We survey dry service voids in buildings and collect samples there, and we build our own field equipment. We need a small six-legged robot that walks, rolls on wheels and picks up samples, so that our technicians need not crawl in.

1. Five robots a year.
2. It walks over cables and sills 25 mm high, and rolls at 0.3 m/s on hard floor.
3. It picks our sample vial (21.4 mm across, 44 mm long) off the floor, grips other things up to 35 mm across, and lifts 0.2 kg at full reach.
4. Its body carries 10 N of added equipment.
5. It works under a 450 mm ceiling, stands within 600 mm of width and rolls through a 300 mm gap.
6. It weighs at most 4.5 kg with its battery, without added equipment, so that one person can hand it through a hatch.
7. It runs 0.9 hours at a mean 50 W on our standard pack: 11.1 V, 5 Ah, 106 × 70 × 20 mm, 380 g, with XT60 plugs on a main and a charge lead. The pack is charged in place or changed without tools.
8. It carries our depth camera: a bar 180 × 38 × 23 mm, 170 g, with a USB lead and an 8 mm wide lug for an M3 cross bolt. The camera tilts by hand at least 20° up and down.
9. One push by hand stops every drive, even if one contact sticks; the computer stays on.
10. If power fails, the robot's weight must not land on the battery.
11. Any limb can be replaced without taking off the top cover.
12. Dry indoor use only; no washing down.
13. Parts and shop time stay under 6,000 euros a robot.
14. Our workshop is a small prototype shop for light metalwork and plastics. There is no money for moulds or dies, and one fitter assembles each robot.

## Design

**What the legs must hold**

I expect 4.0 kg for the robot. With 10 N of equipment and 0.2 kg in the gripper, the feet carry 5.2 kg × 9.81 = 51 N. The hard moment is a step in which two feet take nearly all of it, about 25.5 N each.

**1. One limb is the arm**

Six legs with a separate arm on top would add about 0.4 kg and reach 4.4 kg before the arm has a mount. The shell's top stands 220 mm above the floor, so that arm would have 230 mm of headroom. I make one of the six limbs the arm and walk on five.

This costs some balance. If a front leg lifts in the normal stance, the line between the other front foot and the opposite rear foot runs almost through the body's centre. So the rear diagonal legs first swing 40° forward, which puts that line about 43 mm ahead of the centre, and the arm is raised to bring its weight back.

**2. Wheels on three shins**

Wheels fixed under the 180 mm body plate would form a triangle whose nearest edge lies at most 45 mm from the centre. On the legs, the front axle line lies 121 mm ahead and the rear wheel 172 mm behind. Three wheels always touch the floor; a fourth would cost another drive.

A wheel at the toe would have to be locked at every step. I put it on the side of the shin, 86 mm from the knee. It clears the floor by about 78 mm when walking and comes down when the shank folds under.

The 300 mm gap rules out rolling in the standing pose, which is 505 mm wide. The front legs yaw 60° to point straight ahead, so yaw has 70° each way. The rear leg steers.

**3. One servo for eighteen joints**

The thigh is 80 mm long and the pitch axis stands 121 mm above the floor. The toe then lies at most 77 mm outboard of the pitch axis.

- Standing on five feet: 51 / 5 × 0.077 = 0.8 N m.
- Half the weight on one foot: 25.5 × 0.077 = 2.0 N m.
- Arm stretched level: 0.2 kg at 253 mm gives 0.5 N m. The forearm, about 0.25 kg at 160 mm, adds 0.4 N m.

I choose a bus servo of 45 × 22 × 31 mm with 1.6 N m lasting and 4.7 N m stall torque. A 2.5 N m servo would work at four fifths of its stall torque in such steps. Precision drives at 350 euros each would cost 6,300 euros for eighteen, more than the whole robot may.

**4. Joints held on both sides**

A foot load of 25.5 N, 124 mm out from the yaw axis, tips the hip with 3.2 N m. The horn alone would put that on the servo's own bearings. A flanged 5 × 10 × 4 mm ball bearing opposite, about 40 mm away, turns it into a pair of 80 N forces.

Yaw torque of 1.6 N m pushes the toe sideways with 1.6 / 0.117 = 13.7 N and twists the thigh with about 1.7 N m. Two loose plates would rack, so a milled ladder joins them, with three screws a side.

**5. A flat frame, bent only where it must be**

The body is two 3 mm aluminium plates, 37 mm apart, with the yaw servos standing between them in milled mounts. A printed nylon tub would save parts, but nylon is about 40 times less stiff than aluminium (1.7 against 69 GPa).

Flat pieces are 6061-T6. The hip plates and battery tray are 5052-H32, because they bend round a 2 mm radius in 2 mm sheet, where 6061-T6 tends to crack.

**6. A gripper that holds without current**

A small gear motor turns an M4 screw, whose nut swings two parallel-link jaws.

- Opening: 2 × (9 + 20 × sin 35°) = 41 mm.
- Grip: 45 N on the nut gives at least 45 / 2 × 9 / 20 = 10 N a jaw. With a rubber friction of 0.5 the two jaws hold 10 N, against the 2 N load.
- The thread rises at 3.6°, well below its friction angle, so it locks itself.

A thrust bearing in the palm keeps the grip force off the motor. Rubber pads have a cradle for the vial and flat lands for other things.

**7. Power, stop and leads**

One limb with a wheel can draw 8.9 A at stall. Chaining servos through their own 3 A plugs would overload the first plug. Each limb therefore has one trunk on a 10 A plug, and each servo taps it for its own current only. The limbs' leads are tied at both ends of each moving loop.

The mushroom button on the rear of the hatch has two contacts. One drops a relay, the other turns off MOSFETs in series with it. The computer is fed from ahead of both.

**8. Landing without power**

Brakes on the ten pitch and knee joints that hold the body up, at 50 g each, would use all the 0.5 kg left under the mass limit. I let the body sink. Four rubber feet under the M4 posts beside the pack take the landing, and on a flat floor the force passes the pack by. Their soles lie only 10 mm below the tray, though, so a 25 mm sill between them would meet the tray first and press on the pack. That is still open. The same feet hold the tray and unscrew by hand.

Left to hang, the capped charge plug would end about 33 mm above the floor, 26 mm below the soles of these feet, and land first on a live lead. A printed clip under the lower plate holds it 19 mm above the soles. Its two arms, 1.6 mm thick, bend 0.5 mm with 3.4 N each. Over the plug's 45° edges, with a friction of 0.3, that makes a pull of about 13 N: easy by hand, and over a hundred times the plug's weight.

**How five a year are made**

- Plates: laser-cut, where needed bent, drilled, tapped, reamed or anodised. No dies of their own.
- Mounts, ladders, wrist block, palm and nut: milled. Spacers, pins and thrust collar: turned.
- Dome, hatch, panels, feet, wheels, jaws and plug clip: nylon powder printing, which needs no mould. The dome stands on edge to fit the powder bed.
- Servos, motor, computer, bearings and fasteners: bought.

**Assembly and service**

1. Build and wire each limb from its tip to its yaw servo.
2. Fit mounts and power board to the lower plate, then the upper plate, fan and other boards.
3. Slide each limb into its mount, drive two screws from below and plug in its trunk through the open waist.
4. Close the waist with six panels; fit the dome, the hatch with the camera already on it, then the plug clip, pack and tray.

To change a leg, take off the panel beside it, pull the trunk plug and the yaw servo's tap, take out the grommet, cut one tie and undo the two screws. For the two right-hand legs the battery tray comes off first.

**Check against the brief**

- Volume: met; nothing needs a mould or die of its own.
- Sills of 25 mm: met. A 25° thigh lift raises the toe 40 mm; the 15° lift for flat floors gives only about 22 mm. The lowest things under the body are the rubber feet, 59 mm up.
- Rolling: π × 0.066 m × 104 rpm / 60 = 0.36 m/s at the servo's no-load speed; to be tested under load.
- Vial and 35 mm grip: met, 41 mm opening. Lifting 0.2 kg: met, 0.9 N m against 1.6 N m.
- 10 N on the body: missed; the upper plate carries it (mid-way between mounts 142 mm apart, a strip 100 mm wide and 3 mm thick sees 10 × 142 / 4 / 150 = 2.4 MPa, against 276 MPa at yield), but the model has no holes for fixing equipment yet. The upper plate must get tapped holes for posts that rise through the dome; room for them among the boards, and for the equipment clear of the limbs, the stop button and the camera's view, has to be worked out. Steps that need 2.0 N m exceed the servo's lasting torque for a moment; heating is to be tested.
- Ceiling: met, 343 mm standing and about 385 mm with a limb straight up. Width: met, 505 mm standing and about 240 mm rolling.
- Mass: 4.0 kg expected; to be weighed.
- Running time: 50 W × 0.9 h = 45 Wh of the pack's 55 Wh, met at that draw. Charging in place and tool-free change: met.
- Camera: met, 25° each way. It sees the floor only from about 0.36 m ahead, an estimate to be tested, so the robot looks first and then steps up to its pick.
- Stop: met; either contact alone cuts every drive.
- Power failure: missed over sills and cables more than 10 mm high, which reach the tray before the feet land. The feet must become more than 25 mm tall; with the tray 69 mm up, their soles then hang just under 44 mm above the floor, still clear of a sill. On a flat floor the load path avoids the pack, and the clip holds the live charge plug above the soles of the rubber feet; the landing is to be tested.
- Limb change: met for the five legs, to be tried on the arm. Its gripper lead ends under the dome and stays on the body: pull its plug at the gripper motor, cut its four ties on the arm and tie it to the new one. The tightest tie sits under the dome's front lobe, whose edge is 24.4 mm above the pitch axis and the hip plate's top 19.0 mm; the 5.4 mm between them pass the 2.5 mm lead and 0.9 mm strap.
- Dry use: met. There are no seals and the leads lie open.
- Cost: not costed; part prices and shop hours must be added up against the 6,000 euros before release. One servo type for eighteen joints, no brakes, three wheels, flat plates and no moulds serve it.

**What is to be done next**

All four points below hold up the robot's release: the first for safety, the others because the brief asks for them.

1. Fit the taller rubber feet and stow the charge plug, then let the robot sink without power, on a flat floor and astride a 25 mm sill, and see that only the rubber feet touch.
2. Change an arm with the dome in place and the gripper lead left on the body.
3. Settle where equipment is bolted on, and load it with 10 N.
4. Cost the parts and shop time of one robot.

design.py (build123d, millimetres) builds the pieces and their assembly, and ends with product, the parts list, where each made piece names the folder of its shop programs. Its other words: bodies: what moves as one, the first standing still; joins: how the copies of a body hold; joints: a tree, each at 0 in the pose drawn; stops: copies that meet at the end of a range; loops: pins that close a linkage; couples: gears, screws, belts and cables; cables: drawn only; order: each copy with the way it comes from, and how far; show: about six seconds of the product at work; carries: the load of its use; yearly: how many are made in a year; spec: the ratings, loads, sizes and flows of such a product; drives: what moves each axis; tools: tool points with their payload; balances: it walks, flies, swims or balances. Part 1 of 3:

FILE: design.py
"""Six-legged wheel-leg robot: five legs, three of them with a wheel, and one limb with a gripper."""
import functools
import math

from build123d import *


# ---------------------------------------------------------------- sizes
# Skeleton. Heights on the body count from the hip pitch axes; in a limb x runs outward and the horns face +y.
RIDE_HEIGHT = 121
YAW_CIRCLE = 102
HIP = 47
THIGH = 80
YAW_RANGE = (-70, 70)
PITCH_RANGE = (-50, 95)
KNEE_RANGE = (-45, 112)
# name: azimuth, yaw, knee servo below level, side of the wheel
LIMBS = {"arm": (270, -9, -35, 0), "front left": (330, -2, 38, 1), "rear left": (30, -7, 40, 0),
         "rear": (90, 0, 40, 1), "rear right": (150, -2, 40, 0), "front right": (210, 4, 40, -1)}
ARM_PITCH = 45

# Sheet and fasteners
SHEET = 2
BEND_R = 2
THREAD, THREAD_PITCH, THREAD_DEPTH = 2.5, 0.45, 6
CLEAR = 2.9
CLEAR_M3, CLEAR_M4 = 3.4, 4.5
TAP_DRILL, TAP_DRILL_DEPTH = 2.05, 7.5
SPACER_AF, SPACER_CORNERS = 5, 5.8  # hexagon bar
EDGE_BREAK = 0.3
INSERT_D, INSERT_L = 4, 5.7
WASHER_D, WASHER_T = 7, 0.5
PRINT_PLAY = 0.3

# Leg servo: output along z, case toward +x
SERVO_W, SERVO_T, SERVO_BACK, SERVO_CORNER = 22, 31, 27, 8
LUG_T, LUG_END = 24, 34
LUG_HOLES = [(31, -7.5), (31, 7.5)]
SIDE_HOLES = [(0, -7), (8, 7), (0, 7), (8, -7)]
SOCKETS = [(20, -5.2), (20, 5.2)]
PLUG, PLUG_GRIP = (4, 9, 8), 0.04
BOOT_D, BOOT_L, BOOT_OUT = 5, 14, 7.5  # the splice behind a servo's plug
SOCKET_DEPTH = 5
HORN_D, HORN_T, HORN_FACE, HORN_CIRCLE, PILOT_D = 20, 4, 20, 14, 6
BEARING_BORE, BEARING_D, BEARING_W, FLANGE_D, FLANGE_T = 5, 10, 4, 11.6, 0.8  # MF105ZZ
BEARING_SEAT, BEARING_STUB, PILOT_HOLE = 9.99, 4.98, 6.2
BEARING_FACE = HORN_FACE + SHEET + FLANGE_T
SHIELD_D, SHIELD_SUNK = 8.4, 0.2
IDLER_FLANGE = (6.9, 0.7)  # ISO 7380-2 M3
YAW_DROP = 3

# Hip and thigh
EYE_R = 11
HIP_KINK, HIP_END, HIP_CORNER = 31.5, 51, 3
HIP_SLOPES = {1: 35, -1: 50}
THIGH_W = 18
THIGH_RUNGS, RUNG_W = (28, 52), 6
LADDER_BAR, LADDER_T, LADDER_CORNER, LADDER_SCREWS = 4, 7, 3, (15, 40, 65)  # side bars behind the plates
THIGH_WINDOW = (25.5, 3.7)
THIGH_WINDOW_PITCH = (28.5, 8.7)
TIES = (20, 60)
BUS_D, FLAT_LEAD_T, LEAD_ASIDE = 3, 2, 4.5  # the bus lead in its wrap, and bare; it lies beside the screw heads
GRIPPER_LEAD_D = 2.5

# Anchors of the leads: each loop over an axis is tied down at both its ends
STRAP_W, STRAP_T, TIE_HEAD = 2.5, 0.9, (3, 3.6)
HIP_TIE, FOREARM_TIE = 15, 38
TIE_WEB, TIE_SLOT = 5, 3
BELLY_TIE, DECK_TIE = (81.5, -20), (13, -57)
SADDLE_W, SADDLE_HEEL, SADDLE_SEAT, SADDLE_ARM, SADDLE_RAMP, SADDLE_R = 6, 3, 6, (5, 8.5), 3.1, 1.6
SADDLE_TOE = LUG_HOLES[0][0] - SERVO_BACK - 0.1
SADDLE_EYE, SADDLE_LEAD, SADDLE_END = 7.3, LUG_HOLES[0][0] - SOCKETS[0][0], 14
SADDLE_CROOKS = (SADDLE_TOE, SADDLE_ARM[0]), (SADDLE_RAMP, SADDLE_SEAT)
SADDLE_OUTLINE = [(-SADDLE_HEEL, 0), (SADDLE_TOE, 0), SADDLE_CROOKS[0], *[(SADDLE_END, y) for y in SADDLE_ARM],
                  (SADDLE_RAMP + SADDLE_ARM[1] - SADDLE_SEAT, SADDLE_ARM[1]), SADDLE_CROOKS[1], (-SADDLE_HEEL, SADDLE_SEAT)]

# Shank: two arcs; a place on it is (share of the length, share of the width from the inner edge)
OUTER_ARC = [(48, 14.5), (93, -16), (123, -70)]
INNER_ARC = [(38, -11.5), (74, -37), (109, -78)]
SERVO_GAP = 0.3
TRUSS = [[(0.0, 0.3), (0.0, 0.84), (0.075, 0.84)], [(0.03, 0.16), (0.125, 0.8), (0.135, 0.16)]]
WINDOW_COLUMNS = [(0.14, 0.44), (0.56, 0.86)]
PLAIN_ROWS = [(0.235, 0.375), (0.5, 0.68)]
WHEEL_ROWS = [(0.235, 0.335), (0.545, 0.68)]
ANKLE_ROW, ANKLE_COLUMNS = (0.745, 0.93), [(0.14, 0.33), (0.67, 0.86)]
AXLE_AT, CALF_AT, FOOT_AT = 0.44, 0.712, (0.885, 0.96)
TONGUE = (17, 10)
FOOT_INSERT_D = 3.5  # heat-set, M2.5
# Foot sections: centre, heading, depth, width
FOOT_ROWS = [((122.5, -88), -70, 17, 23), ((126.5, -103), -80, 15, 17), ((128, -117), -90, 12, 12)]
FOOT_PANEL, FOOT_PANEL_SUNK = [(114.5, -80), (122, -75.5), (129, -93), (131, -107), (124.5, -107), (120.5, -95)], 0.7
TOE, TOE_R = (128, -123), 6
TOE_KEY_D, TOE_KEY_NECK, TOE_KEY_AT = 5, 3.4, 10

# Wheel and its servo
WHEEL_D, RIM_D, RIM_BORE, WHEEL_W = 66, 59, 54, 8
TYRE_BORE = 56.8  # before it is stretched on
BEAD_H, BEAD_W = 1, 3  # keeps the tyre on the rim
SPOKES, SPOKE_W, HUB_D, HUB_T = 8, 2.2, 17, 3
WHEEL_SERVO_W, WHEEL_SERVO_BACK = 20, 31
WHEEL_SERVO_HEADING = 147
WHEEL_SERVO_HOLES = [(27.5, -6.5), (27.5, 6.5)]
WHEEL_SOCKET = 17
COLLAR_D, WHEEL_HORN_D, WHEEL_HORN_FACE, WHEEL_HORN_CIRCLE, WHEEL_PILOT_D = 17, 16, 18, 12, 5

# Gripper: x runs from the elbow toward the tips, the jaws open along y
ELBOW, GRIPPER_DROOP = (54, 0), 66
WRIST = (-2, 18)
WRIST_H, WRIST_BORE = 25, 10
WRIST_SCREWS = (2, 14)
CHEEK_GAP, CHEEK_WINDOW, CHEEK_WINDOW_AT = 0.5, (16, 9), 32
POST_L, POST_PITCH = 34, (16, 17)
MOTOR_FACE = WRIST[1] + POST_L
MOTOR_SCREW_Y, PALM_SCREW_Y = 4.5, 9
LEAD_D, LEAD_PITCH, LEAD_L = 4, 0.7, 31  # M4 thread on the motor's shaft
PALM_ROOT, PALM_T, PALM_BOSS_T = MOTOR_FACE + SHEET, 8, 12
COLLAR_HUB, COLLAR_FLANGE, END_PLAY = (5.6, 1.9), (8.5, 2.3), 0.1  # thrust collar: diameter and length
THRUST_D, THRUST_T, THRUST_WASHER, THRUST_BORE = 9, 4, 1.1, 9.1  # F4-9M
THRUST_DEPTH = END_PLAY + COLLAR_HUB[1] + COLLAR_FLANGE[1] + THRUST_T
PALM_BRIDGE = THRUST_DEPTH + 2
PIVOT_X, PIVOT_Y, PIVOT_EDGE = 73, (15, 26), 4.5
LINK_L, LINK_W, LINK_PLAY = 20, 8, 0.1
PIN_HOLE, PIN_MOUTH, PIN_D, PIN_LAND, PIN_HEAD = 3, 3.4, 2.97, 3.03, (5, 1)  # the land is pressed into the upper link; the rest runs
PIN_GRIP = PALM_T + 2 * (LINK_PLAY + SHEET)  # from head to clip: it sets the links' play
CLIP_GROOVE, CLIP_D, CLIP_T = (2.3, 0.65), 6, 0.6  # DIN 6799
PIN_L = PIN_GRIP + CLIP_GROOVE[1] + 1
DOWEL_D, DOWEL_SEAT, NUT_PIN_L = 2.5, 2.48, 12
DOWEL_HOLES = (2.53, 2.6)  # one dowel places a yaw mount; the other only clocks it, and has room for the pitch to stray
LEAD_HOLE, MOTOR_HEAD_HOLE = 4.3, (3.3, 2)
MOTOR_L, MOTOR_SOCKET, MOTOR_PLUG = 30, (10.5, 6, 3.7), (9, 6, 2.6)  # JST ZH, six poles
MOTOR_SOCKET_TOP = 10
CRANK_ARM, CRANK_SLOT = 9, (8.8, 11.3)
NUT = (6, 18, 7.8)
JAW_FACE, PAD_T, CRADLE_R = 12, 3, 10.5  # pad and cradle
# Jaw sections: x, outer y, thickness
JAW_ROWS = [(98, 33, 18), (106, 35, 21), (120, 31, 21), (136, 26, 18), (148, 21, 15), (155, 17.5, 12)]
PAD, PAD_TOE = (20, 12), 0.5  # the tips lead by the angle that the pins' play gives away
JAW_OPEN = 35
VIAL_D, VIAL_L, VIAL_AT, VIAL_OUT = 21.4, 44, (144.5, 5.5), 35
VIAL_CAP_L, VIAL_DIMPLE_D, VIAL_SEAM = 12, 11, 0.6

# Body
BODY_T = 3
LOWER_R, UPPER_R = 90, 87.5
FLOOR, CEILING = -20, 17
BELLY, RIM = FLOOR - BODY_T, CEILING + BODY_T
MOUNT_W, MOUNT_CHEEK, MOUNT_BACK, MOUNT_PLAY = 29, 20, 42, 0.1
MOUNT_RELIEF_D, MOUNT_RELIEF_IN, LEAD_IN = 5, 1.6, 0.5
MOUNT_TAP, MOUNT_DOWELS, MOUNT_DOWEL_L = (38.5, 0), [(38.5, -8), (38.5, 8)], 8
HEAD_SINK = (5.2, 1.5)  # no head of a limb or mount screw stands below the belly
BETWEEN_LEGS = range(0, 360, 60)
PANEL_ARC, PANEL_T = 44, 2
PANEL_BOSS_R, PANEL_BOSS_ANGLE = 84.5, 7.5
SWITCH_PANEL, SWITCH_ANGLE, SWITCH_Z, SWITCH_HOLE = 60, -9, 6, 15
DOME_SCREW_R = 82
PEG_D, PEG_R, PEG_ANGLES = 4, 75, (0, 120)  # the dome seats one way only
AIR_INLET, AIR_INLETS = (28, 4), [(x, side * y) for x, y in ((-12, 48), (0, 55)) for side in (-1, 1)]
LEG_CABLE_HOLE, TRUNK_WAY = (73, 22), 4
GROMMET_HOLE, GROMMET_BORE, GROMMET_D, GROMMET_LIP = 10, 7, 14, 1.5

# Dome: half of its shield-shaped plan, and the fullness of its upright section
DOME_PLAN = [(0, -86), (32, -84), (62, -76), (85, -58), (96, -32), (93, 0), (82, 33), (62, 66), (42, 88), (22, 102), (0, 106)]
DOME_R, DOME_H, DOME_FULL, DOME_WALL = 95, 77, 3.3, 2.5
# Lobe sections: radius, half width below, half width above, height
LOBE_ROWS = [(70, 35, 26, 41), (123, 21, 19, 11)]
LOBE_SWEEP = (100, 6)  # the lower edge rises from this radius, by so much at the tip
HATCH_PLAN = [(40, -62), (54, -68), (72, -58), (84, -40), (82, -14), (54, 16), (40, 48), (30, 80), (14, 95)]
OPENING_PLAN = [(28, -47), (66, -44), (72, -20), (46, 12), (36, 42), (17, 83)]
HATCH_GAP, HATCH_T, HATCH_PAD_T = 0.4, 2, 2.8
HATCH_TOP = RIM + DOME_H + HATCH_GAP + HATCH_T
HATCH_SCREWS = [(-38, -55), (38, -55), (0, 88)]
ANTENNA_AT, ANTENNA_L, ANTENNA_LEAN, ANTENNA_SPLAY = (28, 36), 112, 15, 16
ANTENNA_ROWS = [(5.5, 0), (4.6, 66), (3.2, 76), (2.5, ANTENNA_L)]  # radius and height above the knuckle
ANTENNA_PAD_T, SMA_D, SMA_PITCH = 4, 6.35, 0.706  # RP-SMA, 1/4-36
USB_HOLE = (11, 22)
USB_PLUG, USB_PLAY = (16, 8), 0.5  # USB 2.0 type A over its grip, and the room round it in the hatch
VENT_ARC, VENT_W = [(60, -66), (78, -52), (85, -24)], 3  # the cooling air leaves along the hatch's front corners

# Stop button on top of the hatch, behind the antennas and higher than the knees reach
STOP_Y, STOP_PROUD, STOP_PANEL, STOP_HOLE, STOP_PAD_D = 70, 0.6, 4, 16.4, 23
STOP_D, STOP_COLLAR, STOP_BARREL, STOP_NUT_T = 16, (20, 5), 9.5, 4
STOP_HEAD, STOP_RISE, STOP_TRAVEL, STOP_STEM = (24, 10), 19, 3, 13
STOP_DEEP, STOP_TAB = 28, (2.8, 0.5, 6)

# Camera and neck
CAMERA, CAMERA_REAR = (180, 38, 23), (174, 18)
TILT_AT, TILT_DROP, CAMERA_LUG_W = (0, -4, 107), 5, 8
TILT, TILT_RANGE = 8, (-25, 25)
NECK_W, NECK_BASE_T, NECK_SCREWS, FORK_PLAY = 16, 3, (-19, 8), 0.2
NECK_DOUBLER = (56, 60, 6)  # under the hatch
LENS_WINDOW, LENS_WINDOW_X, PROJECTOR_X, MICROPHONE_X = (44, 17), -32, 29, 73
WAIST_H = 8  # the recess narrows to this between the two windows

# Boards
BOARD_T, STANDOFF_L, TALL_STANDOFF_L, STUD_L = 1.6, 10, 20, 6
XT60, XT60_X, XT60_PITCH, XT60_PIN = (8.2, 15.6, 16), 45, 7.2, 4.3
INLET_POSTS = [(XT60_X, y) for y in (-12, 12)]  # they take the force of plugging
POWER_R, POWER_HOLES = 58, [(x, y) for x in (-23, 23) for y in (-40, 40)] + INLET_POSTS
LEG_SOCKET_R, LEG_SOCKET_TURN = 52.5, 30  # each faces the waist panel beside its limb
VH_W, VH_H, VH_PITCH, VH_BASE = 11.8, 8.5, 3.96, (-2, 5.7)  # JST S3P-VH and VHR-3N
VH_POST, VH_HOLE, VH_POST_L, VH_PLUG_L, VH_LATCH = 1.14, 1.7, 7.7, 13, (11, 4.6, 2)
CONTROL, CONTROL_AT, CONTROL_HOLES = (84, 48), (0, 33), [(x, y) for x in (-38, 38) for y in (-20, 20)]
COMPUTER, COMPUTER_AT, COMPUTER_HOLES = (85, 56), (0, -25), [(x, y) for x in (-39, 19) for y in (-24.5, 24.5)]
MODULE, MODULE_HOLES = (20, 32), [(0, -12.5), (0, 12.5)]
RADIO_AT, IMU_AT = (56, 5), (-56, 5)
POWER_PLUGS = {"main": (9, 42), "link": (-29, 0)}
CONTROL_PLUGS = {"link": (-21.5, 18), "stop": (7.5, 18), "computer": (-22, -18), "fan": (2, -19), "gripper": (22, 18), "imu": (22, -18)}
LINK_HOLE, LINK_PLUG_WAY = (-49, -17), (6.4, 21)
FAN_AT, FAN_W, FAN_T, FAN_BORE, FAN_HUB, FAN_STRUT, FAN_BLADES = (-10, -25), 40, 10, 37.4, 21, 2, 7
FAN_HOLES = [(x, y) for x in (-16, 16) for y in (-16, 16)]

# Battery under the belly
BATTERY, BATTERY_X = (106, 70, 20), -18
TRAY_W, TRAY_TAB, TRAY_PLAY = 100, (30, 13), 3
TRAY_POST_L, TRAY_POSTS = 27, [(x, y) for x in (-35, 10) for y in (-42, 42)]
TRAY_POST_AF, TRAY_THREAD, TRAY_THREAD_DEPTH = 7, (4, 0.7), 10
BUMPER, BUMPER_PLATE, BUMPER_STUD_L = (15, 12.6, 10), (13, 1.5), 10  # the body lands on these, one under each post
FOAM, LINER, TAB_LINER, POST_SLEEVE = (96, 60, 8), (108, 71, 1.5), (30, 8, 4), (12, 8, TRAY_POST_L)  # the foam lets the pack swell
CAP_WALL, CAP_LAP, CHARGE_LEAD_Y = 1, 3, -25
PLUG_CLIP_ANGLE, PLUG_CLIP_AT = 300, (63, 5)  # between the arm and the front left leg, clear of their screws
PLUG_CLIP, PLUG_CLIP_PITCH, PLUG_MID = (25, 10, 3), 19, (XT60[2] + CAP_LAP) / 2  # it grips the middle of the plug's bare part
PLUG_ARM, PLUG_MOUTH = (1.6, 14.8), (3.6, 5.9)  # thickness and length; half the width between the hooks, and their level
PACK_LEAD_D = 3  # 2.5 mm2

UP = (Align.CENTER, Align.CENTER, Align.MIN)
DOWN = (Align.CENTER, Align.CENTER, Align.MAX)
CUT = Mode.SUBTRACT
DOME_ON_EDGE = Rot(0, 0, 45) * Rot(90, 0, 0)  # as it stands in the powder bed, from corner to corner


# ---------------------------------------------------------------- geometry shared by pieces
def polar(radius, angle):
    return radius * math.cos(math.radians(angle)), radius * math.sin(math.radians(angle))


def bolt_circle(diameter):
    return [polar(diameter / 2, angle) for angle in range(45, 360, 90)]


def both_halves(half):
    return half + [(-x, y) for x, y in reversed(half) if x]


def on_shank(along, across=0.5):
    inner, outer = (Edge.make_three_point_arc(*arc) @ along for arc in (INNER_ARC, OUTER_ARC))
    point = inner + (outer - inner) * across
    return point.X, point.Y


def nearest(vertices, points):
    return [vertices.sort_by_distance((x, y, 0))[0] for x, y in points]


AXLE = on_shank(AXLE_AT)
SHIN_HOLES = [tuple((Pos(*AXLE) * Rot(0, 0, WHEEL_SERVO_HEADING) * Pos(*hole)).position)[:2] for hole in WHEEL_SERVO_HOLES]
CALF_HOLE, FOOT_HOLES = on_shank(CALF_AT), [on_shank(along) for along in FOOT_AT]
POSTS = [(y * POST_PITCH[0] / 2, z * POST_PITCH[1] / 2) for y in (-1, 1) for z in (-1, 1)]
YAW_PLACES = [Rot(0, 0, limb[0]) * Pos(YAW_CIRCLE, 0) * Rot(0, 0, 180) for limb in LIMBS.values()]
PANEL_SCREWS = [polar(PANEL_BOSS_R, angle + side * PANEL_BOSS_ANGLE) for angle in BETWEEN_LEGS for side in (-1, 1)]
DOME_SCREWS = [polar(DOME_SCREW_R, angle) for angle in BETWEEN_LEGS]
PEGS = [polar(PEG_R, angle) for angle in PEG_ANGLES]
CLIP_SCREWS = [tuple((Rot(0, 0, PLUG_CLIP_ANGLE) * Pos(PLUG_CLIP_AT[0] + side * PLUG_CLIP_PITCH / 2, PLUG_CLIP_AT[1])).position)[:2] for side in (-1, 1)]
DECK = {"Computer": (COMPUTER_AT, COMPUTER_HOLES), "Control board": (CONTROL_AT, CONTROL_HOLES),
        "Radio module": (RADIO_AT, MODULE_HOLES), "Inertial sensor": (IMU_AT, MODULE_HOLES)}
DECK_HOLES = [(at[0] + x, at[1] + y) for at, holes in DECK.values() for x, y in holes]
FAN_SCREWS = [(FAN_AT[0] + x, FAN_AT[1] + y) for x, y in FAN_HOLES]
BELLY_SCREWS = [tuple((yaw * Pos(*hole)).position)[:2] for yaw in YAW_PLACES for hole in (*LUG_HOLES, MOUNT_TAP)]
PLATE_DOWELS = [[tuple((yaw * Pos(*dowel)).position)[:2] for yaw in YAW_PLACES] for dowel in MOUNT_DOWELS]
MOUNT_WINDOW, MOUNT_WINDOW_AT = (SERVO_W + MOUNT_PLAY, LUG_T + MOUNT_PLAY), MOUNT_PLAY / 2 - YAW_DROP
MOUNT_RELIEFS = [(x * (MOUNT_WINDOW[0] / 2 - MOUNT_RELIEF_IN), MOUNT_WINDOW_AT + y * (MOUNT_WINDOW[1] / 2 - MOUNT_RELIEF_IN))
                 for x in (-1, 1) for y in (-1, 1)]


@functools.cache
def dome_body(grow):
    """The dome as a solid, grown outward by so much; it ends in a small flat crown."""
    arc = [polar(1, angle) for angle in range(0, 71, 7)]
    arc = [(c / (c ** DOME_FULL + s ** DOME_FULL) ** (1 / DOME_FULL), s / (c ** DOME_FULL + s ** DOME_FULL) ** (1 / DOME_FULL)) for c, s in arc]
    sections = []
    for width, height in arc:
        size, z = width * (1 + grow / DOME_R), RIM + (DOME_H + grow) * height / arc[-1][1]
        sections.append(Wire([Edge.make_spline([Vector(x * size, y * size, z) for x, y in both_halves(DOME_PLAN)], periodic=True)]))
    return Solid.make_loft(sections)


@functools.cache
def hatch_seats():
    """The three pads on which the hatch lies, each square to the dome."""
    seats = []
    for x, y in HATCH_SCREWS:
        point, normal = max(dome_body(0).find_intersection_points(Axis((x, y, 0), (0, 0, 1))), key=lambda hit: hit[0].Z)
        seats.append(Plane(point, z_dir=normal).offset(HATCH_GAP / 2).location)
    return seats


@functools.cache
def stop_seat():
    point, normal = max(dome_body(0).find_intersection_points(Axis((0, STOP_Y, 0), (0, 0, 1))), key=lambda hit: hit[0].Z)
    return Plane(point, x_dir=Vector(0, 1, 0).cross(normal), z_dir=normal).offset(HATCH_GAP + HATCH_T + STOP_PROUD).location


def lobe_body(wall):
    (root, *wide), (tip, *narrow) = LOBE_ROWS
    with BuildPart() as lobe:
        for radius, (below, above, height) in ((root - wall, wide), (tip - wall, narrow)):
            with BuildSketch(Plane.YZ.offset(radius)):
                Polygon((wall - below, RIM), (below - wall, RIM), (above - wall, RIM + height - wall), (wall - above, RIM + height - wall), align=None)
        loft(ruled=True)
        if not wall:
            fillet([edge for edge in lobe.edges() if edge.center().Z > RIM + 1 and edge.center().X > root + 1], 2)
            with BuildSketch(Plane.XZ):
                Polygon((LOBE_SWEEP[0], RIM), (tip, RIM), (tip, RIM + LOBE_SWEEP[1]), align=None)
            extrude(amount=wide[0], both=True, mode=CUT)
    return lobe.part


# ---------------------------------------------------------------- body
def make_lower_plate():
    with BuildPart() as plate:
        with BuildSketch():
            Circle(LOWER_R)
            with Locations(*YAW_PLACES), Locations(SOCKETS[1]):
                RectangleRounded(8, 11, 1.5, mode=CUT)  # the yaw servo's plug
            with Locations(*[Rot(0, 0, limb[0]) for limb in LIMBS.values()]):
                with Locations(LEG_CABLE_HOLE):
                    Circle(GROMMET_HOLE / 2, mode=CUT)
                    Rectangle(LOWER_R, TRUNK_WAY, align=(Align.MIN, Align.CENTER), mode=CUT)  # the trunk is laid in from the rim
                with Locations(BELLY_TIE):
                    with Locations((-TIE_WEB / 2, 0)):
                        Rectangle(TIE_SLOT, TIE_SLOT, align=(Align.MAX, Align.CENTER), mode=CUT)
                    with Locations((TIE_WEB / 2, 0)):
                        Rectangle(LOWER_R, TIE_SLOT, align=(Align.MIN, Align.CENTER), mode=CUT)
            with Locations(*DOME_SCREWS):
                Circle(4, mode=CUT)  # the driver's way to the dome screws
            with Locations(*PANEL_SCREWS):
                Circle(CLEAR_M3 / 2, mode=CUT)
            with Locations(*AIR_INLETS):
                SlotOverall(*AIR_INLET, mode=CUT)
            with Locations((XT60_X, 0)):
                RectangleRounded(XT60[0] + 1.6, XT60[1] + 1.6, 1, mode=CUT)
        extrude(amount=BODY_T)
        with Locations(*POWER_HOLES, *CLIP_SCREWS):
            Hole(THREAD / 2)
        with Locations(*TRAY_POSTS):
            Hole(TRAY_THREAD[0] / 2)
        with Locations(*BELLY_SCREWS), Locations(Rot(180, 0, 0)):
            CounterBoreHole(CLEAR / 2, HEAD_SINK[0] / 2, HEAD_SINK[1])
        for spots, diameter in zip(PLATE_DOWELS, DOWEL_HOLES):
            with Locations(*spots):
                Hole(diameter / 2)
    return plate.part


def make_upper_plate():
    with BuildPart() as plate:
        with BuildSketch():
            Circle(UPPER_R)
            with Locations(*YAW_PLACES), Locations(*LUG_HOLES):
                Circle(CLEAR / 2, mode=CUT)
            with Locations(*DOME_SCREWS):
                Circle(CLEAR_M3 / 2, mode=CUT)
            with Locations(LINK_HOLE):
                Circle(GROMMET_HOLE / 2, mode=CUT)
                RectangleRounded(*LINK_PLUG_WAY, 1, mode=CUT)  # passes a seven-pole XH plug
            with Locations(DECK_TIE), GridLocations(TIE_WEB + TIE_SLOT, 0, 2, 1):
                Rectangle(TIE_SLOT, TIE_SLOT, mode=CUT)
            with Locations(*PEGS):
                Circle(PEG_D / 2 + PRINT_PLAY, mode=CUT)
            with Locations(FAN_AT):
                Circle(FAN_BORE / 2, mode=CUT)
        extrude(amount=BODY_T)
        with Locations(*DECK_HOLES):
            Hole(THREAD / 2)
        with Locations(*FAN_SCREWS):
            Hole(1.5)
    return plate.part


def make_yaw_mount():
    """A frame between the body plates; z runs outward and ends on the yaw axis. The servo's lug lies in the window,
    its shoulder stops on the face, and the two cheeks take the yaw torque."""
    with BuildPart() as mount:
        with BuildSketch(Plane.XY.offset(-MOUNT_BACK)) as outline:
            with Locations((0, FLOOR)):
                Rectangle(MOUNT_W, CEILING - FLOOR, align=(Align.CENTER, Align.MIN))
            chamfer(outline.vertices(), 0.6)
            with Locations((0, MOUNT_WINDOW_AT)):
                Rectangle(*MOUNT_WINDOW, mode=CUT)
        extrude(amount=MOUNT_BACK - MOUNT_CHEEK)
        with Locations((0, 0, -SERVO_BACK)):
            Box(MOUNT_WINDOW[0], 3 * CEILING, SERVO_BACK, align=UP, mode=CUT)
        chamfer(mount.edges().group_by(Axis.Z)[-1].filter_by(Axis.Y).sort_by(Axis.X)[1:3], LEAD_IN)
        with Locations(*MOUNT_RELIEFS):
            Hole(MOUNT_RELIEF_D / 2)  # they clear the lug's corners
        for level, holes, diameter in ((FLOOR, LUG_HOLES, CLEAR), (FLOOR, [MOUNT_TAP], THREAD), (FLOOR, MOUNT_DOWELS, DOWEL_SEAT), (CEILING, LUG_HOLES, THREAD)):
            with Locations(*[Plane((y, level, -x), z_dir=(0, level, 0)).location for x, y in holes]):
                Hole(diameter / 2, LUG_T / 2)
    return mount.part


def make_waist_panel():
    with BuildPart() as panel:
        with BuildSketch(Plane.XZ.rotated((0, 0, -PANEL_ARC / 2))):
            with Locations((LOWER_R - PANEL_T, FLOOR)):
                Rectangle(PANEL_T, RIM - FLOOR - 0.5, align=Align.MIN)
        revolve(axis=Axis.Z, revolution_arc=PANEL_ARC)
        with BuildSketch(Plane.XY.offset(FLOOR)):
            with Locations(*[polar(PANEL_BOSS_R, side * PANEL_BOSS_ANGLE) for side in (-1, 1)]):
                Circle(4)
                Circle(1.15, mode=CUT)
        extrude(amount=9)
    return panel.part


def switch_seat():
    return Rot(0, 0, SWITCH_ANGLE) * Pos(LOWER_R + 0.2, 0, SWITCH_Z) * Plane.YZ.location


def make_switch_panel():
    with BuildPart() as panel:
        add(make_waist_panel())
        with Locations(switch_seat()):
            Cylinder(SWITCH_HOLE / 2 + 2.5, PANEL_T, align=DOWN)  # a flat seat
            Cylinder(SWITCH_HOLE / 2, 8, mode=CUT)
            with Locations((0, 0, -PANEL_T + 0.2)):
                Cylinder(SWITCH_HOLE / 2 + 2, 2, align=DOWN, mode=CUT)
    return panel.part


def make_dome():
    lobe, lobe_room = lobe_body(0), lobe_body(DOME_WALL)
    turns = [Rot(0, 0, limb[0]) for limb in LIMBS.values()]
    with BuildPart() as feet:
        with BuildSketch(Plane.XY.offset(RIM)):
            with PolarLocations(DOME_SCREW_R + 10, len(BETWEEN_LEGS)):
                SlotCenterToCenter(20, 9)
            for angle, peg in zip(PEG_ANGLES, PEGS):
                SlotCenterPoint(polar(DOME_SCREW_R, angle), peg, 7)
        extrude(amount=INSERT_L + 4)
        add(dome_body(-DOME_WALL / 2), mode=Mode.INTERSECT)
    with BuildPart() as dome:
        add(dome_body(0))
        add([turn * lobe for turn in turns])
        add([turn * lobe_room for turn in turns], mode=CUT)
        add(dome_body(-DOME_WALL), mode=CUT)
        add(feet.part)
        with BuildSketch(Plane.XY.offset(RIM + DOME_H / 2)) as opening:
            Polygon(*both_halves(OPENING_PLAN), align=None)
            fillet(opening.vertices(), 10)
        extrude(amount=DOME_H, mode=CUT)
        with Locations(*[(x, y, RIM) for x, y in DOME_SCREWS]):
            Cylinder(INSERT_D / 2, INSERT_L + 2, align=UP, mode=CUT)
        with Locations(*[(x, y, RIM) for x, y in PEGS]):
            Cylinder(PEG_D / 2, BODY_T, align=DOWN)
        chamfer(dome.edges().group_by(Axis.Z)[0], LEAD_IN)
        with BuildSketch(Plane.XY.offset(RIM + DOME_H / 2)):
            SlotArc(Edge.make_three_point_arc(*VENT_ARC), VENT_W)
            mirror(about=Plane.YZ)
        extrude(amount=DOME_H, mode=CUT)
        with Locations(*hatch_seats()):
            Cylinder(4.5, INSERT_L + 3, align=DOWN)
            Cylinder(INSERT_D / 2, INSERT_L + 3, align=DOWN, mode=CUT)
    with BuildPart() as on_edge:
        add(DOME_ON_EDGE * dome.part)
    return on_edge.part


def make_hatch():
    with BuildPart() as hatch:
        with BuildSketch(Plane.XY.offset(RIM + DOME_H / 2)) as outline:
            Polygon(*both_halves(HATCH_PLAN), align=None)
            fillet(outline.vertices(), 18)
        extrude(amount=DOME_H)
        add(dome_body(HATCH_GAP + HATCH_T), mode=Mode.INTERSECT)
        add(dome_body(HATCH_GAP), mode=CUT)
        with Locations(*hatch_seats()):
            Cylinder(3.8, HATCH_PAD_T, align=UP)
            Cylinder(CLEAR_M3 / 2, 8, mode=CUT)
        with Locations(*[(side * ANTENNA_AT[0], ANTENNA_AT[1], HATCH_TOP) for side in (-1, 1)]):
            Cylinder(6.5, ANTENNA_PAD_T + 2, align=DOWN)
            Hole(3.25)
            with Locations((0, 0, -ANTENNA_PAD_T)):
                Cylinder(5, 4, align=DOWN, mode=CUT)
        with BuildSketch(Plane.XY.offset(HATCH_TOP - NECK_DOUBLER[2])):
            with Locations((0, TILT_AT[1])):
                RectangleRounded(*NECK_DOUBLER[:2], 20)
        extrude(amount=NECK_DOUBLER[2] - HATCH_T * 0.75)
        with Locations(*[(0, y, HATCH_TOP) for y in NECK_SCREWS]):
            Hole(INSERT_D / 2)
        with BuildSketch(Plane.XY.offset(HATCH_TOP)):
            with Locations(USB_HOLE):
                RectangleRounded(*[side + 2 * USB_PLAY for side in USB_PLUG], USB_PLAY, rotation=70)  # passes the camera's USB plug
        extrude(amount=-NECK_DOUBLER[2], mode=CUT)
        with Locations(stop_seat()):
            Cylinder(STOP_PAD_D / 2, STOP_PANEL, align=DOWN)
            Hole(STOP_HOLE / 2, STOP_BARREL)
    return hatch.part


def make_camera_neck():
    """A fork that the tilt bolt squeezes onto the camera's lug; its two top flats are the tilt stops."""
    _, hinge_y, hinge_z = TILT_AT
    with BuildPart() as neck:
        with BuildSketch(Plane.YZ):
            with Locations((hinge_y, HATCH_TOP)):
                Rectangle(14, hinge_z + TILT_DROP - HATCH_TOP, align=(Align.CENTER, Align.MIN))
            for tilt, gap in ((TILT_RANGE[0], 0), (sum(TILT_RANGE) / 2, 0.3), (TILT_RANGE[1], 0)):
                with Locations(Pos(hinge_y, hinge_z) * Rot(0, 0, -tilt) * Pos(0, TILT_DROP - gap)):
                    Rectangle(5 if gap else 30, 5, align=(Align.CENTER, Align.MIN), mode=CUT)
        extrude(amount=NECK_W / 2, both=True)
        with Locations(TILT_AT):
            Box(CAMERA_LUG_W + FORK_PLAY, 20, 20, mode=CUT)
            Cylinder(1.6, NECK_W, rotation=(0, 90, 0), mode=CUT)
        with BuildSketch(Plane.XY.offset(HATCH_TOP)):
            with Locations((0, sum(NECK_SCREWS) / 2 - 1)):
                SlotOverall(41, NECK_W + 2, rotation=90)
            with Locations(*[(0, y) for y in NECK_SCREWS]):
                Circle(CLEAR_M3 / 2, mode=CUT)
        extrude(amount=NECK_BASE_T)
        with Locations(Pos(*TILT_AT) * Rot(0, 90, 0)):
            Cylinder(TILT_DROP, CAMERA_LUG_W + FORK_PLAY, mode=CUT)
            with Locations(Pos(0, 0, NECK_W / 2), Rot(180, 0, 0) * Pos(0, 0, NECK_W / 2)):
                Cylinder(WASHER_D / 2 + 0.5, 2, align=UP, mode=CUT)
    return neck.part


def make_battery_tray():
    inside = BATTERY[0] + 2 * TRAY_PLAY
    with BuildPart() as tray:
        with BuildSketch(Plane.XZ) as section:
            Rectangle(inside + 2 * SHEET, TRAY_TAB[1], align=(Align.CENTER, Align.MIN))
            fillet(section.vertices().group_by(Axis.Y)[0], BEND_R + SHEET)
            with Locations((0, SHEET)):
                RectangleRounded(inside, 2 * TRAY_TAB[1], BEND_R, align=(Align.CENTER, Align.MIN), mode=CUT)
        extrude(amount=TRAY_TAB[0] / 2, both=True)
        with BuildSketch():
            RectangleRounded(inside - 2 * BEND_R - 6, TRAY_W, 8)
        extrude(amount=SHEET)
        with BuildSketch():
            with GridLocations(26, 0, 3, 1):
                SlotOverall(34, 12, rotation=90)
            with Locations(*[(x - BATTERY_X, y) for x, y in TRAY_POSTS]):
                Circle(CLEAR_M4 / 2)
        extrude(amount=SHEET, mode=CUT)
    return tray.part


def cushion(length, width, thick):
    with BuildPart() as pad:
        with BuildSketch():
            RectangleRounded(length, width, 3)
        extrude(amount=thick)
    return pad.part


def make_battery_pad():
    return cushion(*FOAM)


def make_tray_liner():
    return cushion(*LINER)


def make_tab_liner():
    return cushion(*TAB_LINER)


def make_plug_clip():
    """It shares the charge plug's origin. Two sprung arms reach down and snap over the plug's slanted edges."""
    mouth, level = PLUG_MOUTH
    with BuildPart() as clip:
        with BuildSketch(Plane.XY.offset(-PLUG_MID - PLUG_CLIP[1] / 2)):
            with Locations((0, -XT60[1] / 2 - PLUG_CLIP[2])):
                Rectangle(PLUG_CLIP[0], PLUG_CLIP[2], align=(Align.CENTER, Align.MIN))
                Rectangle(XT60[0] + 2 * PLUG_ARM[0], PLUG_CLIP[2] + PLUG_ARM[1], align=(Align.CENTER, Align.MIN))
            Polygon((-mouth, level), (mouth, level), (mouth + 2, level + 2), (-mouth - 2, level + 2), align=None, mode=CUT)
        extrude(amount=PLUG_CLIP[1])
        add(make_battery_plug(), mode=CUT)
        with Locations(Plane.XZ), Locations(*[(side * PLUG_CLIP_PITCH / 2, -PLUG_MID) for side in (-1, 1)]):
            Hole(CLEAR / 2)
    return clip.part


def make_power_board():
    with BuildPart() as board:
        with BuildSketch():
            Circle(POWER_R)
            with Locations(*POWER_HOLES):
                Circle(1.35, mode=CUT)
            with Locations((XT60_X, 0)), GridLocations(0, XT60_PITCH, 1, 2):
                Circle(XT60_PIN / 2 + 0.1, mode=CUT)
            with PolarLocations(LEG_SOCKET_R, len(LIMBS)), GridLocations(0, VH_PITCH, 1, 3):
                Circle(VH_HOLE / 2, mode=CUT)
        extrude(amount=BOARD_T)
    return board.part


def make_control_board():
    with BuildPart() as board:
        with BuildSketch():
            Rectangle(*CONTROL)
            with Locations(*CONTROL_HOLES):
                Circle(1.35, mode=CUT)
        extrude(amount=BOARD_T)
    return board.part


# ---------------------------------------------------------------- hip, thigh and shank
def hip_levels(side):
    """How far a hip plate's inner face lies from the pitch axis: at the yaw servo, and on the pitch servo."""
    return HORN_FACE - side * YAW_DROP, SERVO_W / 2


def hip_blank(side):
    """A joggled strip from the yaw axis to the pitch servo's flank; side 1 lies above, -1 below."""
    high, low = hip_levels(side)
    slope = math.radians(HIP_SLOPES[side])
    start, shift = HIP_KINK - (high - low) / math.tan(slope), SHEET * math.tan(slope / 2)
    under = [(-EYE_R, high), (start, high), (HIP_KINK, low), (HIP_END, low)]
    over = [(HIP_END, low + SHEET), (HIP_KINK + shift, low + SHEET), (start + shift, high + SHEET), (-EYE_R, high + SHEET)]
    with BuildPart() as strip:
        with BuildSketch(Plane.XZ) as section:
            Polygon(*under, *over, align=None)
            fillet(nearest(section.vertices(), (under[1], over[1])), BEND_R)
            fillet(nearest(section.vertices(), (under[2], over[2])), BEND_R + SHEET)
        extrude(amount=EYE_R, both=True)
        with BuildSketch() as plan:
            Rectangle(HIP_END, 2 * EYE_R, align=(Align.MIN, Align.CENTER))
            fillet(plan.vertices().group_by(Axis.X)[-1], HIP_CORNER)
            Circle(EYE_R)
        extrude(amount=high + SHEET, mode=Mode.INTERSECT)
    return strip.part


def make_upper_hip_plate():
    with BuildPart() as plate:
        add(hip_blank(1))
        Hole(PILOT_HOLE / 2)
        with Locations(*bolt_circle(HORN_CIRCLE), *[(HIP - x, y) for x, y in SIDE_HOLES]):
            Hole(CLEAR / 2)
    return plate.part


def make_lower_hip_plate():
    with BuildPart() as plate:
        add(hip_blank(-1))
        with Locations((0, 0, hip_levels(-1)[0] + SHEET)):
            CounterSinkHole(BEARING_SEAT / 2, BEARING_SEAT / 2 + EDGE_BREAK, counter_sink_angle=90)
        with Locations(*[(HIP - x, y) for x, y in SIDE_HOLES]):
            Hole(CLEAR / 2)
    return plate.part


def thigh_blank():
    with BuildSketch() as windows:
        with Locations((THIGH / 2, 0)), GridLocations(*THIGH_WINDOW_PITCH, 2, 2):
            RectangleRounded(*THIGH_WINDOW, 1.5)
        with Locations(*[(x, 0) for x in LADDER_SCREWS]):
            Circle(3.4, mode=CUT)
    with BuildPart() as plate:
        with BuildSketch() as outline:
            Rectangle(THIGH, THIGH_W, align=(Align.MIN, Align.CENTER))
            with Locations((0, 0), (THIGH, 0)):
                Circle(EYE_R)
            fillet(outline.vertices().filter_by_position(Axis.X, 1, THIGH - 1), 10)
            add(windows.sketch, mode=CUT)
        extrude(amount=SHEET)
        with Locations(*[(x, 0) for x in LADDER_SCREWS]):
            Hole(CLEAR / 2)
    return plate.part


def make_thigh_horn_plate():
    with BuildPart() as plate:
        add(thigh_blank())
        with Locations((0, 0), (THIGH, 0)):
            Hole(PILOT_HOLE / 2)
            with Locations(*bolt_circle(HORN_CIRCLE)):
                Hole(CLEAR / 2)
    return plate.part


def make_thigh_idler_plate():
    with BuildPart() as plate:
        add(thigh_blank())
        with Locations((0, 0, SHEET), (THIGH, 0, SHEET)):
            CounterSinkHole(BEARING_SEAT / 2, BEARING_SEAT / 2 + EDGE_BREAK, counter_sink_angle=90)
    return plate.part


def make_thigh_ladder():
    """Two rungs and two side bars in one piece: it ties the thigh plates together against twist."""
    with BuildPart() as ladder:
        with BuildSketch() as outline:
            with Locations((THIGH / 2, 0)), GridLocations(0, 2 * HORN_FACE - LADDER_BAR, 1, 2):
                Rectangle(LADDER_SCREWS[-1] - LADDER_SCREWS[0] + LADDER_T, LADDER_BAR)
            with Locations(*[(x, 0) for x in THIGH_RUNGS]):
                Rectangle(RUNG_W, 2 * HORN_FACE)
            inside = outline.vertices().filter_by_position(Axis.Y, 1 - HORN_FACE, HORN_FACE - 1)
            fillet(inside.filter_by_position(Axis.X, LADDER_SCREWS[0], LADDER_SCREWS[-1]), LADDER_CORNER)
        extrude(amount=LADDER_T / 2, both=True)
        with Locations(Plane.XZ), Locations(*[(x, 0) for x in LADDER_SCREWS]):
            Hole(THREAD / 2)
    return ladder.part


def make_lead_saddle():
    """It stands on a servo's lug and is clocked by the case's shoulder; the trunk is tied to its arm, in line with the tap."""
    with BuildPart() as saddle:
        with BuildSketch() as outline:
            Polygon(*SADDLE_OUTLINE, align=None)
            fillet(nearest(outline.vertices(), SADDLE_CROOKS), SADDLE_R)
        extrude(amount=SADDLE_W / 2, both=True)
        with Locations(Plane.XZ), Locations((0, 0), (SADDLE_EYE, 0)):
            Hole(CLEAR / 2)
    return saddle.part


def spacer(length):
    """A pillar that a spanner can hold, tapped M2.5 at both ends."""
    with BuildPart() as pillar:
        Cylinder(SPACER_CORNERS / 2, length, align=UP)
        chamfer(pillar.edges().filter_by(GeomType.CIRCLE), LEAD_IN)
        with BuildSketch():
            RegularPolygon(SPACER_AF / 2, 6, major_radius=False)
        extrude(amount=length, mode=Mode.INTERSECT)
        with Locations(Pos(0, 0, length), Rot(180, 0, 0)):
            Cylinder(THREAD / 2, THREAD_DEPTH, align=DOWN, mode=CUT)
            Cylinder(TAP_DRILL / 2, TAP_DRILL_DEPTH, align=DOWN, mode=CUT)
    return pillar.part


def make_shank_spacer():
    return spacer(LUG_T)


def shank_blank(rows):
    back, flank = SERVO_BACK + SERVO_GAP, SERVO_W / 2 + SERVO_GAP
    cells = [(row, column) for row in rows for column in WINDOW_COLUMNS] + [(ANKLE_ROW, column) for column in ANKLE_COLUMNS]
    with BuildSketch() as windows:
        for corners in TRUSS + [[(a, c), (a, d), (b, d), (b, c)] for (a, b), (c, d) in cells]:
            Polygon(*[on_shank(*corner) for corner in reversed(corners)], align=None)
        fillet(windows.vertices(), 1)
    with BuildPart() as plate:
        with BuildSketch() as outline:
            with BuildLine():
                ThreePointArc(*INNER_ARC)
                Line(INNER_ARC[-1], OUTER_ARC[-1])
                ThreePointArc(*reversed(OUTER_ARC))
                Polyline(OUTER_ARC[0], (0, OUTER_ARC[0][1]), (0, flank), (back, flank), (back, INNER_ARC[0][1]), INNER_ARC[0])
            make_face()
            fillet(nearest(outline.vertices(), (OUTER_ARC[0], INNER_ARC[0])), 8)
            fillet(nearest(outline.vertices(), ((0, OUTER_ARC[0][1]), (0, flank), (back, INNER_ARC[0][1]))), 1.2)
            add(windows.sketch, mode=CUT)
        extrude(amount=SHEET)
        with Locations(*LUG_HOLES, *SHIN_HOLES, CALF_HOLE, *FOOT_HOLES):
            Hole(CLEAR / 2)
    return plate.part


def make_shank_plate():
    return shank_blank(PLAIN_ROWS)


def make_shank_axle_plate():
    with BuildPart() as plate:
        add(shank_blank(WHEEL_ROWS))
        with Locations(AXLE):
            Hole(COLLAR_D / 2 + 0.1)
    return plate.part


def make_foot():
    """A curved claw; the shank plates butt on its shoulders and are screwed tight to its tongue, which has two inserts a side."""
    across = Vector(OUTER_ARC[-1]) - Vector(INNER_ARC[-1])
    ankle = (on_shank(1), math.degrees(math.atan2(across.Y, across.X)) - 90, across.length + 1, LUG_T + 2 * SHEET)
    sections = [(Plane(centre, x_dir=(0, 0, 1), z_dir=polar(1, heading)), depth, width) for centre, heading, depth, width in [ankle, *FOOT_ROWS]]
    with BuildPart() as panels:
        with BuildSketch() as outline:
            Polygon(*FOOT_PANEL, align=None)
            fillet(outline.vertices(), 2)
        extrude(amount=LUG_T, both=True)
        for plane, depth, width in sections:
            with BuildSketch(plane):
                Rectangle(width - 2 * FOOT_PANEL_SUNK, depth)
        loft(mode=CUT)
    with BuildPart() as foot:
        for plane, depth, width in sections:
            with BuildSketch(plane):
                RectangleRounded(width, depth, 2)
        loft()
        add(panels.part, mode=CUT)
        with Locations(Pos(*ankle[0]) * Rot(0, 0, ankle[1])):
            Box(*TONGUE, LUG_T, align=(Align.MAX, Align.CENTER, Align.CENTER))
        with Locations(*FOOT_HOLES):
            Hole(FOOT_INSERT_D / 2)
        with BuildSketch():
            with Locations((TOE[0], TOE[1] + TOE_KEY_AT)):
                Circle(TOE_KEY_D / 2)
                Rectangle(TOE_KEY_NECK, TOE_KEY_AT, align=(Align.CENTER, Align.MAX))
        extrude(amount=LUG_T, both=True, mode=CUT)
    return foot.part


def make_foot_tip():
    with BuildPart() as tip:
        with BuildSketch():
            Circle(TOE_R)
            Rectangle(2 * TOE_R, TOE_R, align=(Align.CENTER, Align.MIN))
            Rectangle(TOE_KEY_NECK, TOE_KEY_AT, align=(Align.CENTER, Align.MIN))
            with Locations((0, TOE_KEY_AT)):
                Circle(TOE_KEY_D / 2)  # keys it into the foot
        extrude(amount=2 * TOE_R)
    return tip.part


def make_wheel():
    with BuildPart() as wheel:
        with BuildSketch():
            Circle(RIM_D / 2)
            Circle(RIM_BORE / 2, mode=CUT)
        extrude(amount=WHEEL_W)
        with BuildSketch(Plane.XY.offset(WHEEL_W / 2)):
            Circle(RIM_D / 2 + BEAD_H)
            Circle(RIM_BORE / 2, mode=CUT)
        extrude(amount=BEAD_W / 2, both=True)
        with BuildSketch():
            with PolarLocations((HUB_D + RIM_BORE) / 4, SPOKES):
                Rectangle((RIM_BORE - HUB_D) / 2 + 0.6, SPOKE_W)
        extrude(amount=WHEEL_W - 2)
        Cylinder(HUB_D / 2 + 1, HUB_T, align=UP)
        Hole((WHEEL_PILOT_D + PRINT_PLAY) / 2)
        with Locations(*bolt_circle(WHEEL_HORN_CIRCLE)):
            Hole(1.2)
    return wheel.part


# ---------------------------------------------------------------- gripper
def on_forearm(along, across=0):
    return tuple((Pos(*ELBOW) * Rot(0, 0, -GRIPPER_DROOP) * Pos(along, across)).position)[:2]


def make_forearm_plate():
    """Beyond the wrist block it runs on as a windowed cheek that covers the motor."""
    back, half, high, end = SERVO_BACK + SERVO_GAP, SERVO_W / 2, WRIST_H / 2, MOTOR_FACE - CHEEK_GAP
    droop = math.radians(GRIPPER_DROOP)
    crook = on_forearm((half - high * math.cos(droop)) / math.sin(droop), -high)
    with BuildPart() as plate:
        with BuildSketch() as outline:
            Polygon((back, half), (back, -half), crook, on_forearm(end, -high), on_forearm(end, high),
                    on_forearm(WRIST[0], high), (ELBOW[0] + 3, half), align=None)
            fillet(outline.vertices(), 2)
            with Locations(on_forearm(CHEEK_WINDOW_AT)):
                RectangleRounded(*CHEEK_WINDOW, 1.5, rotation=-GRIPPER_DROOP, mode=CUT)
        extrude(amount=SHEET)
        with Locations(*LUG_HOLES, *[on_forearm(along) for along in WRIST_SCREWS]):
            Hole(CLEAR / 2)
    return plate.part


def make_wrist_block():
    with BuildPart() as block:
        with BuildSketch(Plane.YZ.offset(WRIST[0])):
            RectangleRounded(LUG_T, WRIST_H, 2)
            Circle(WRIST_BORE / 2, mode=CUT)  # lightens it
            with Locations(*POSTS):
                Circle(CLEAR / 2, mode=CUT)
        extrude(amount=WRIST[1] - WRIST[0])
        with Locations(Plane.XZ), Locations(*[(along, 0) for along in WRIST_SCREWS]):
            Hole(THREAD / 2)
    return block.part


def make_gripper_post():
    return spacer(POST_L)


def make_motor_plate():
    with BuildPart() as plate:
        with BuildSketch():
            RectangleRounded(LUG_T + SHEET, WRIST_H, 3)
        extrude(amount=SHEET)
        Hole(LEAD_HOLE / 2)  # N20 gearbox face
        with GridLocations(2 * MOTOR_SCREW_Y, 0, 2, 1):
            Hole(0.95)
        with Locations(*POSTS, (PALM_SCREW_Y, 0), (-PALM_SCREW_Y, 0)):
            Hole(CLEAR / 2)
    return plate.part


def palm_outline():
    front, wide = PIVOT_X + PIVOT_EDGE, PIVOT_Y[1] + PIVOT_EDGE
    half = [(PALM_ROOT, -13), (PALM_ROOT + 5, -13), (PIVOT_X - 3, -wide), (front, -wide)]
    with BuildSketch() as outline:
        Polygon(*half, *[(x, -y) for x, y in reversed(half)], align=None)
        fillet(outline.vertices().filter_by_position(Axis.X, PALM_ROOT + 1, front), 3)
        with Locations((PALM_ROOT + PALM_BRIDGE, 0)):
            RectangleRounded(front, NUT[1] + 0.3, 2.7, align=(Align.MIN, Align.CENTER), mode=CUT)
    return outline.sketch


def make_palm():
    """A yoke that carries the four link pivots and guides the drive nut between its arms; its thicker root holds the thrust bearing."""
    with BuildPart() as palm:
        extrude(palm_outline(), amount=PALM_BOSS_T / 2, both=True)
        with Locations(*[Rot(turn, 0, 0) * Pos(PALM_ROOT + PALM_BRIDGE, 0, PALM_T / 2) for turn in (0, 180)]):
            Box(PIVOT_X, 3 * PIVOT_Y[1], PALM_T, align=(Align.MIN, Align.CENTER, Align.MIN), mode=CUT)
        with Locations(*[(PIVOT_X, side * y, PALM_T / 2) for y in PIVOT_Y for side in (-1, 1)]):
            CounterSinkHole(PIN_HOLE / 2, PIN_MOUTH / 2, counter_sink_angle=90)
        with Locations(Plane.YZ.offset(PALM_ROOT)):
            Cylinder(LEAD_HOLE / 2, PALM_BRIDGE, align=UP, mode=CUT)
            Cylinder(THRUST_BORE / 2, THRUST_DEPTH, align=UP, mode=CUT)
            Cone(THRUST_BORE / 2 + EDGE_BREAK, THRUST_BORE / 2, EDGE_BREAK, align=UP, mode=CUT)
            with GridLocations(2 * MOTOR_SCREW_Y, 0, 2, 1):
                Cylinder(MOTOR_HEAD_HOLE[0] / 2, MOTOR_HEAD_HOLE[1], align=UP, mode=CUT)  # heads of the motor screws
            with GridLocations(2 * PALM_SCREW_Y, 0, 2, 1):
                Cylinder(THREAD / 2, THREAD_DEPTH, align=UP, mode=CUT)
                Cylinder(TAP_DRILL / 2, TAP_DRILL_DEPTH, align=UP, mode=CUT)
    return palm.part


def make_thrust_collar():
    """Locked on the lead screw: its flange takes the grip into the thrust bearing, its hub the opening push into the motor plate."""
    with BuildPart() as collar:
        Cylinder(COLLAR_HUB[0] / 2, COLLAR_HUB[1], align=UP)
        with Locations((0, 0, COLLAR_HUB[1])):
            Cylinder(COLLAR_FLANGE[0] / 2, COLLAR_FLANGE[1], align=UP)
        Hole(LEAD_D / 2)
    return collar.part

def make_link_pin():
    """Its origin lies under the head."""
    with BuildPart() as pin:
        Cylinder(PIN_HEAD[0] / 2, PIN_HEAD[1], align=UP)
        Cylinder(PIN_LAND / 2, SHEET, align=DOWN)
        Cylinder(PIN_D / 2, PIN_L, align=DOWN)
        chamfer(pin.edges().sort_by(Axis.Z)[0], EDGE_BREAK)
        with BuildSketch(Plane.XY.offset(-PIN_GRIP)):
            Circle(PIN_HOLE)
            Circle(CLIP_GROOVE[0] / 2, mode=CUT)
        extrude(amount=-CLIP_GROOVE[1], mode=CUT)
    return pin.part


def make_drive_nut():
    with BuildPart() as nut:
        with BuildSketch():
            RectangleRounded(*NUT[:2], 1.5)
        extrude(amount=NUT[2] / 2, both=True)
        with GridLocations(0, 2 * (PIVOT_Y[0] - CRANK_ARM), 1, 2):
            Hole(DOWEL_SEAT / 2)
        with Locations(Plane.YZ):
            Hole(LEAD_D / 2)
    return nut.part


def make_gripper_link():
    with BuildPart() as link:
        with BuildSketch():
            SlotCenterPoint((LINK_L / 2, 0), (LINK_L, 0), LINK_W)
        extrude(amount=SHEET)
        with Locations((0, 0), (LINK_L, 0)), Locations(Pos(0, 0, SHEET), Rot(180, 0, 0)):
            CounterSinkHole(PIN_HOLE / 2, PIN_MOUTH / 2, counter_sink_angle=90)
    return link.part


def make_gripper_crank():
    """The inner link, with a slotted arm in which the nut's pin runs."""
    with BuildPart() as crank:
        with BuildSketch():
            SlotCenterPoint((LINK_L / 2, 0), (LINK_L, 0), LINK_W)
            SlotCenterPoint((0, -CRANK_SLOT[1] / 2), (0, -CRANK_SLOT[1]), 6)
            SlotCenterPoint((0, -sum(CRANK_SLOT) / 2), (0, -CRANK_SLOT[1]), DOWEL_D + 0.2, mode=CUT)
        extrude(amount=SHEET)
        with Locations((0, 0), (LINK_L, 0)), Locations(Pos(0, 0, SHEET), Rot(180, 0, 0)):
            CounterSinkHole(PIN_HOLE / 2, PIN_MOUTH / 2, counter_sink_angle=90)
    return crank.part


def make_jaw():
    pivot_x = PIVOT_X + LINK_L
    with BuildPart() as jaw:
        for x, outer, thick in JAW_ROWS:
            with BuildSketch(Plane.YZ.offset(x)) as section:
                with Locations((JAW_FACE, 0)):
                    Rectangle(outer - JAW_FACE, thick, align=(Align.MIN, Align.CENTER))
                fillet(section.vertices().group_by(Axis.X)[-1], thick / 3)
                fillet(section.vertices().group_by(Axis.X)[0], 1)
        loft()
        with BuildSketch() as tongue:
            with Locations((pivot_x - PIVOT_EDGE, PIVOT_Y[0] - LINK_W / 2)):
                Rectangle(JAW_ROWS[0][0] - pivot_x + PIVOT_EDGE, PIVOT_Y[1] - PIVOT_Y[0] + LINK_W, align=Align.MIN)
            fillet(tongue.vertices().group_by(Axis.X)[0], 3)
        extrude(amount=PALM_T / 2 - LINK_PLAY, both=True)
        with Locations(*[(pivot_x, y) for y in PIVOT_Y]):
            Hole(PIN_HOLE / 2)
    return jaw.part


def make_jaw_pad():
    """A rubber strip, centred on the tool point: a cradle for round things between two lands for flat ones."""
    half, face = PAD[0] / 2, JAW_FACE - PAD_T
    with BuildPart() as pad:
        with BuildSketch() as outline:
            Polygon((-half, face + PAD[0] * math.tan(math.radians(PAD_TOE))), (half, face), (half, JAW_FACE), (-half, JAW_FACE), align=None)
            fillet(outline.vertices().sort_by(Axis.Y)[:2], 0.8)
            Circle(CRADLE_R, mode=CUT)
        extrude(amount=PAD[1])
    return pad.part


# ---------------------------------------------------------------- bought units
def make_servo_case():
    with BuildPart() as case:
        with BuildSketch() as outline:
            with Locations((SERVO_BACK, 0)):
                Rectangle(SERVO_BACK + SERVO_W / 2, SERVO_W, align=(Align.MAX, Align.CENTER))
            fillet(outline.vertices().group_by(Axis.X)[0], SERVO_CORNER)
        extrude(amount=SERVO_T / 2, both=True)
        chamfer(case.edges().filter_by(Plane.XY), 0.6)
        with Locations((SERVO_BACK, 0)):
            Box(LUG_END - SERVO_BACK, SERVO_W, LUG_T, align=(Align.MIN, Align.CENTER, Align.CENTER))
        chamfer(case.edges().group_by(Axis.X)[-1], LEAD_IN)
        Cylinder(3.25, BEARING_FACE - BEARING_W, align=DOWN)  # shoulder and stub for the idler bearing
        Cylinder(BEARING_STUB / 2, BEARING_FACE - 0.2, align=DOWN)
        chamfer(case.edges().sort_by(Axis.Z)[0], EDGE_BREAK)
        with Locations((0, 0, -BEARING_FACE)):
            Cylinder(1.5, 7.5, align=UP, mode=CUT)
        with Locations((0, 0, SERVO_T / 2)):
            Cylinder(4.03, 12, align=DOWN, mode=CUT)
            with Locations((19, 0)):
                Box(12, 18, 0.6, mode=CUT)  # field for the type plate
        with Locations(Pos(0, 0, LUG_T / 2), Rot(180, 0, 0) * Pos(0, 0, LUG_T / 2)), Locations(*LUG_HOLES):
            Cylinder(THREAD / 2, THREAD_DEPTH, align=DOWN, mode=CUT)
        with Locations(*[Rot(turn, 0, 0) * Pos(0, 0, SERVO_W / 2) for turn in (-90, 90)]), Locations(*SIDE_HOLES):
            Cylinder(THREAD / 2, THREAD_DEPTH, align=DOWN, mode=CUT)
        with Locations(*[(x, y, -SERVO_T / 2) for x, y in SOCKETS]):
            Box(*PLUG[:2], SOCKET_DEPTH, align=UP, mode=CUT)
            with Locations((PLUG[0] / 2, 0)):
                Box(1.6, 3, SOCKET_DEPTH, align=UP, mode=CUT)
    return case.part


def horn(diameter, face, thick, circle, thread, pilot):
    with BuildPart() as output:
        with Locations((0, 0, face)):
            Cylinder(diameter / 2, thick, align=DOWN)
            with Locations(*bolt_circle(circle)):
                Hole(thread / 2)
            Cylinder(4, 16, align=DOWN)
            Cylinder(pilot / 2, SHEET, align=UP)
        chamfer(output.edges().sort_by(Axis.Z)[-1], 0.5)
    return output.part


def make_servo_horn():
    return horn(HORN_D, HORN_FACE, HORN_T, HORN_CIRCLE, THREAD, PILOT_D)


def wheel_sockets():
    return [Rot(turn, 0, 0) * Pos(WHEEL_SOCKET, 0, -WHEEL_SERVO_W / 2) for turn in (-90, 90)]
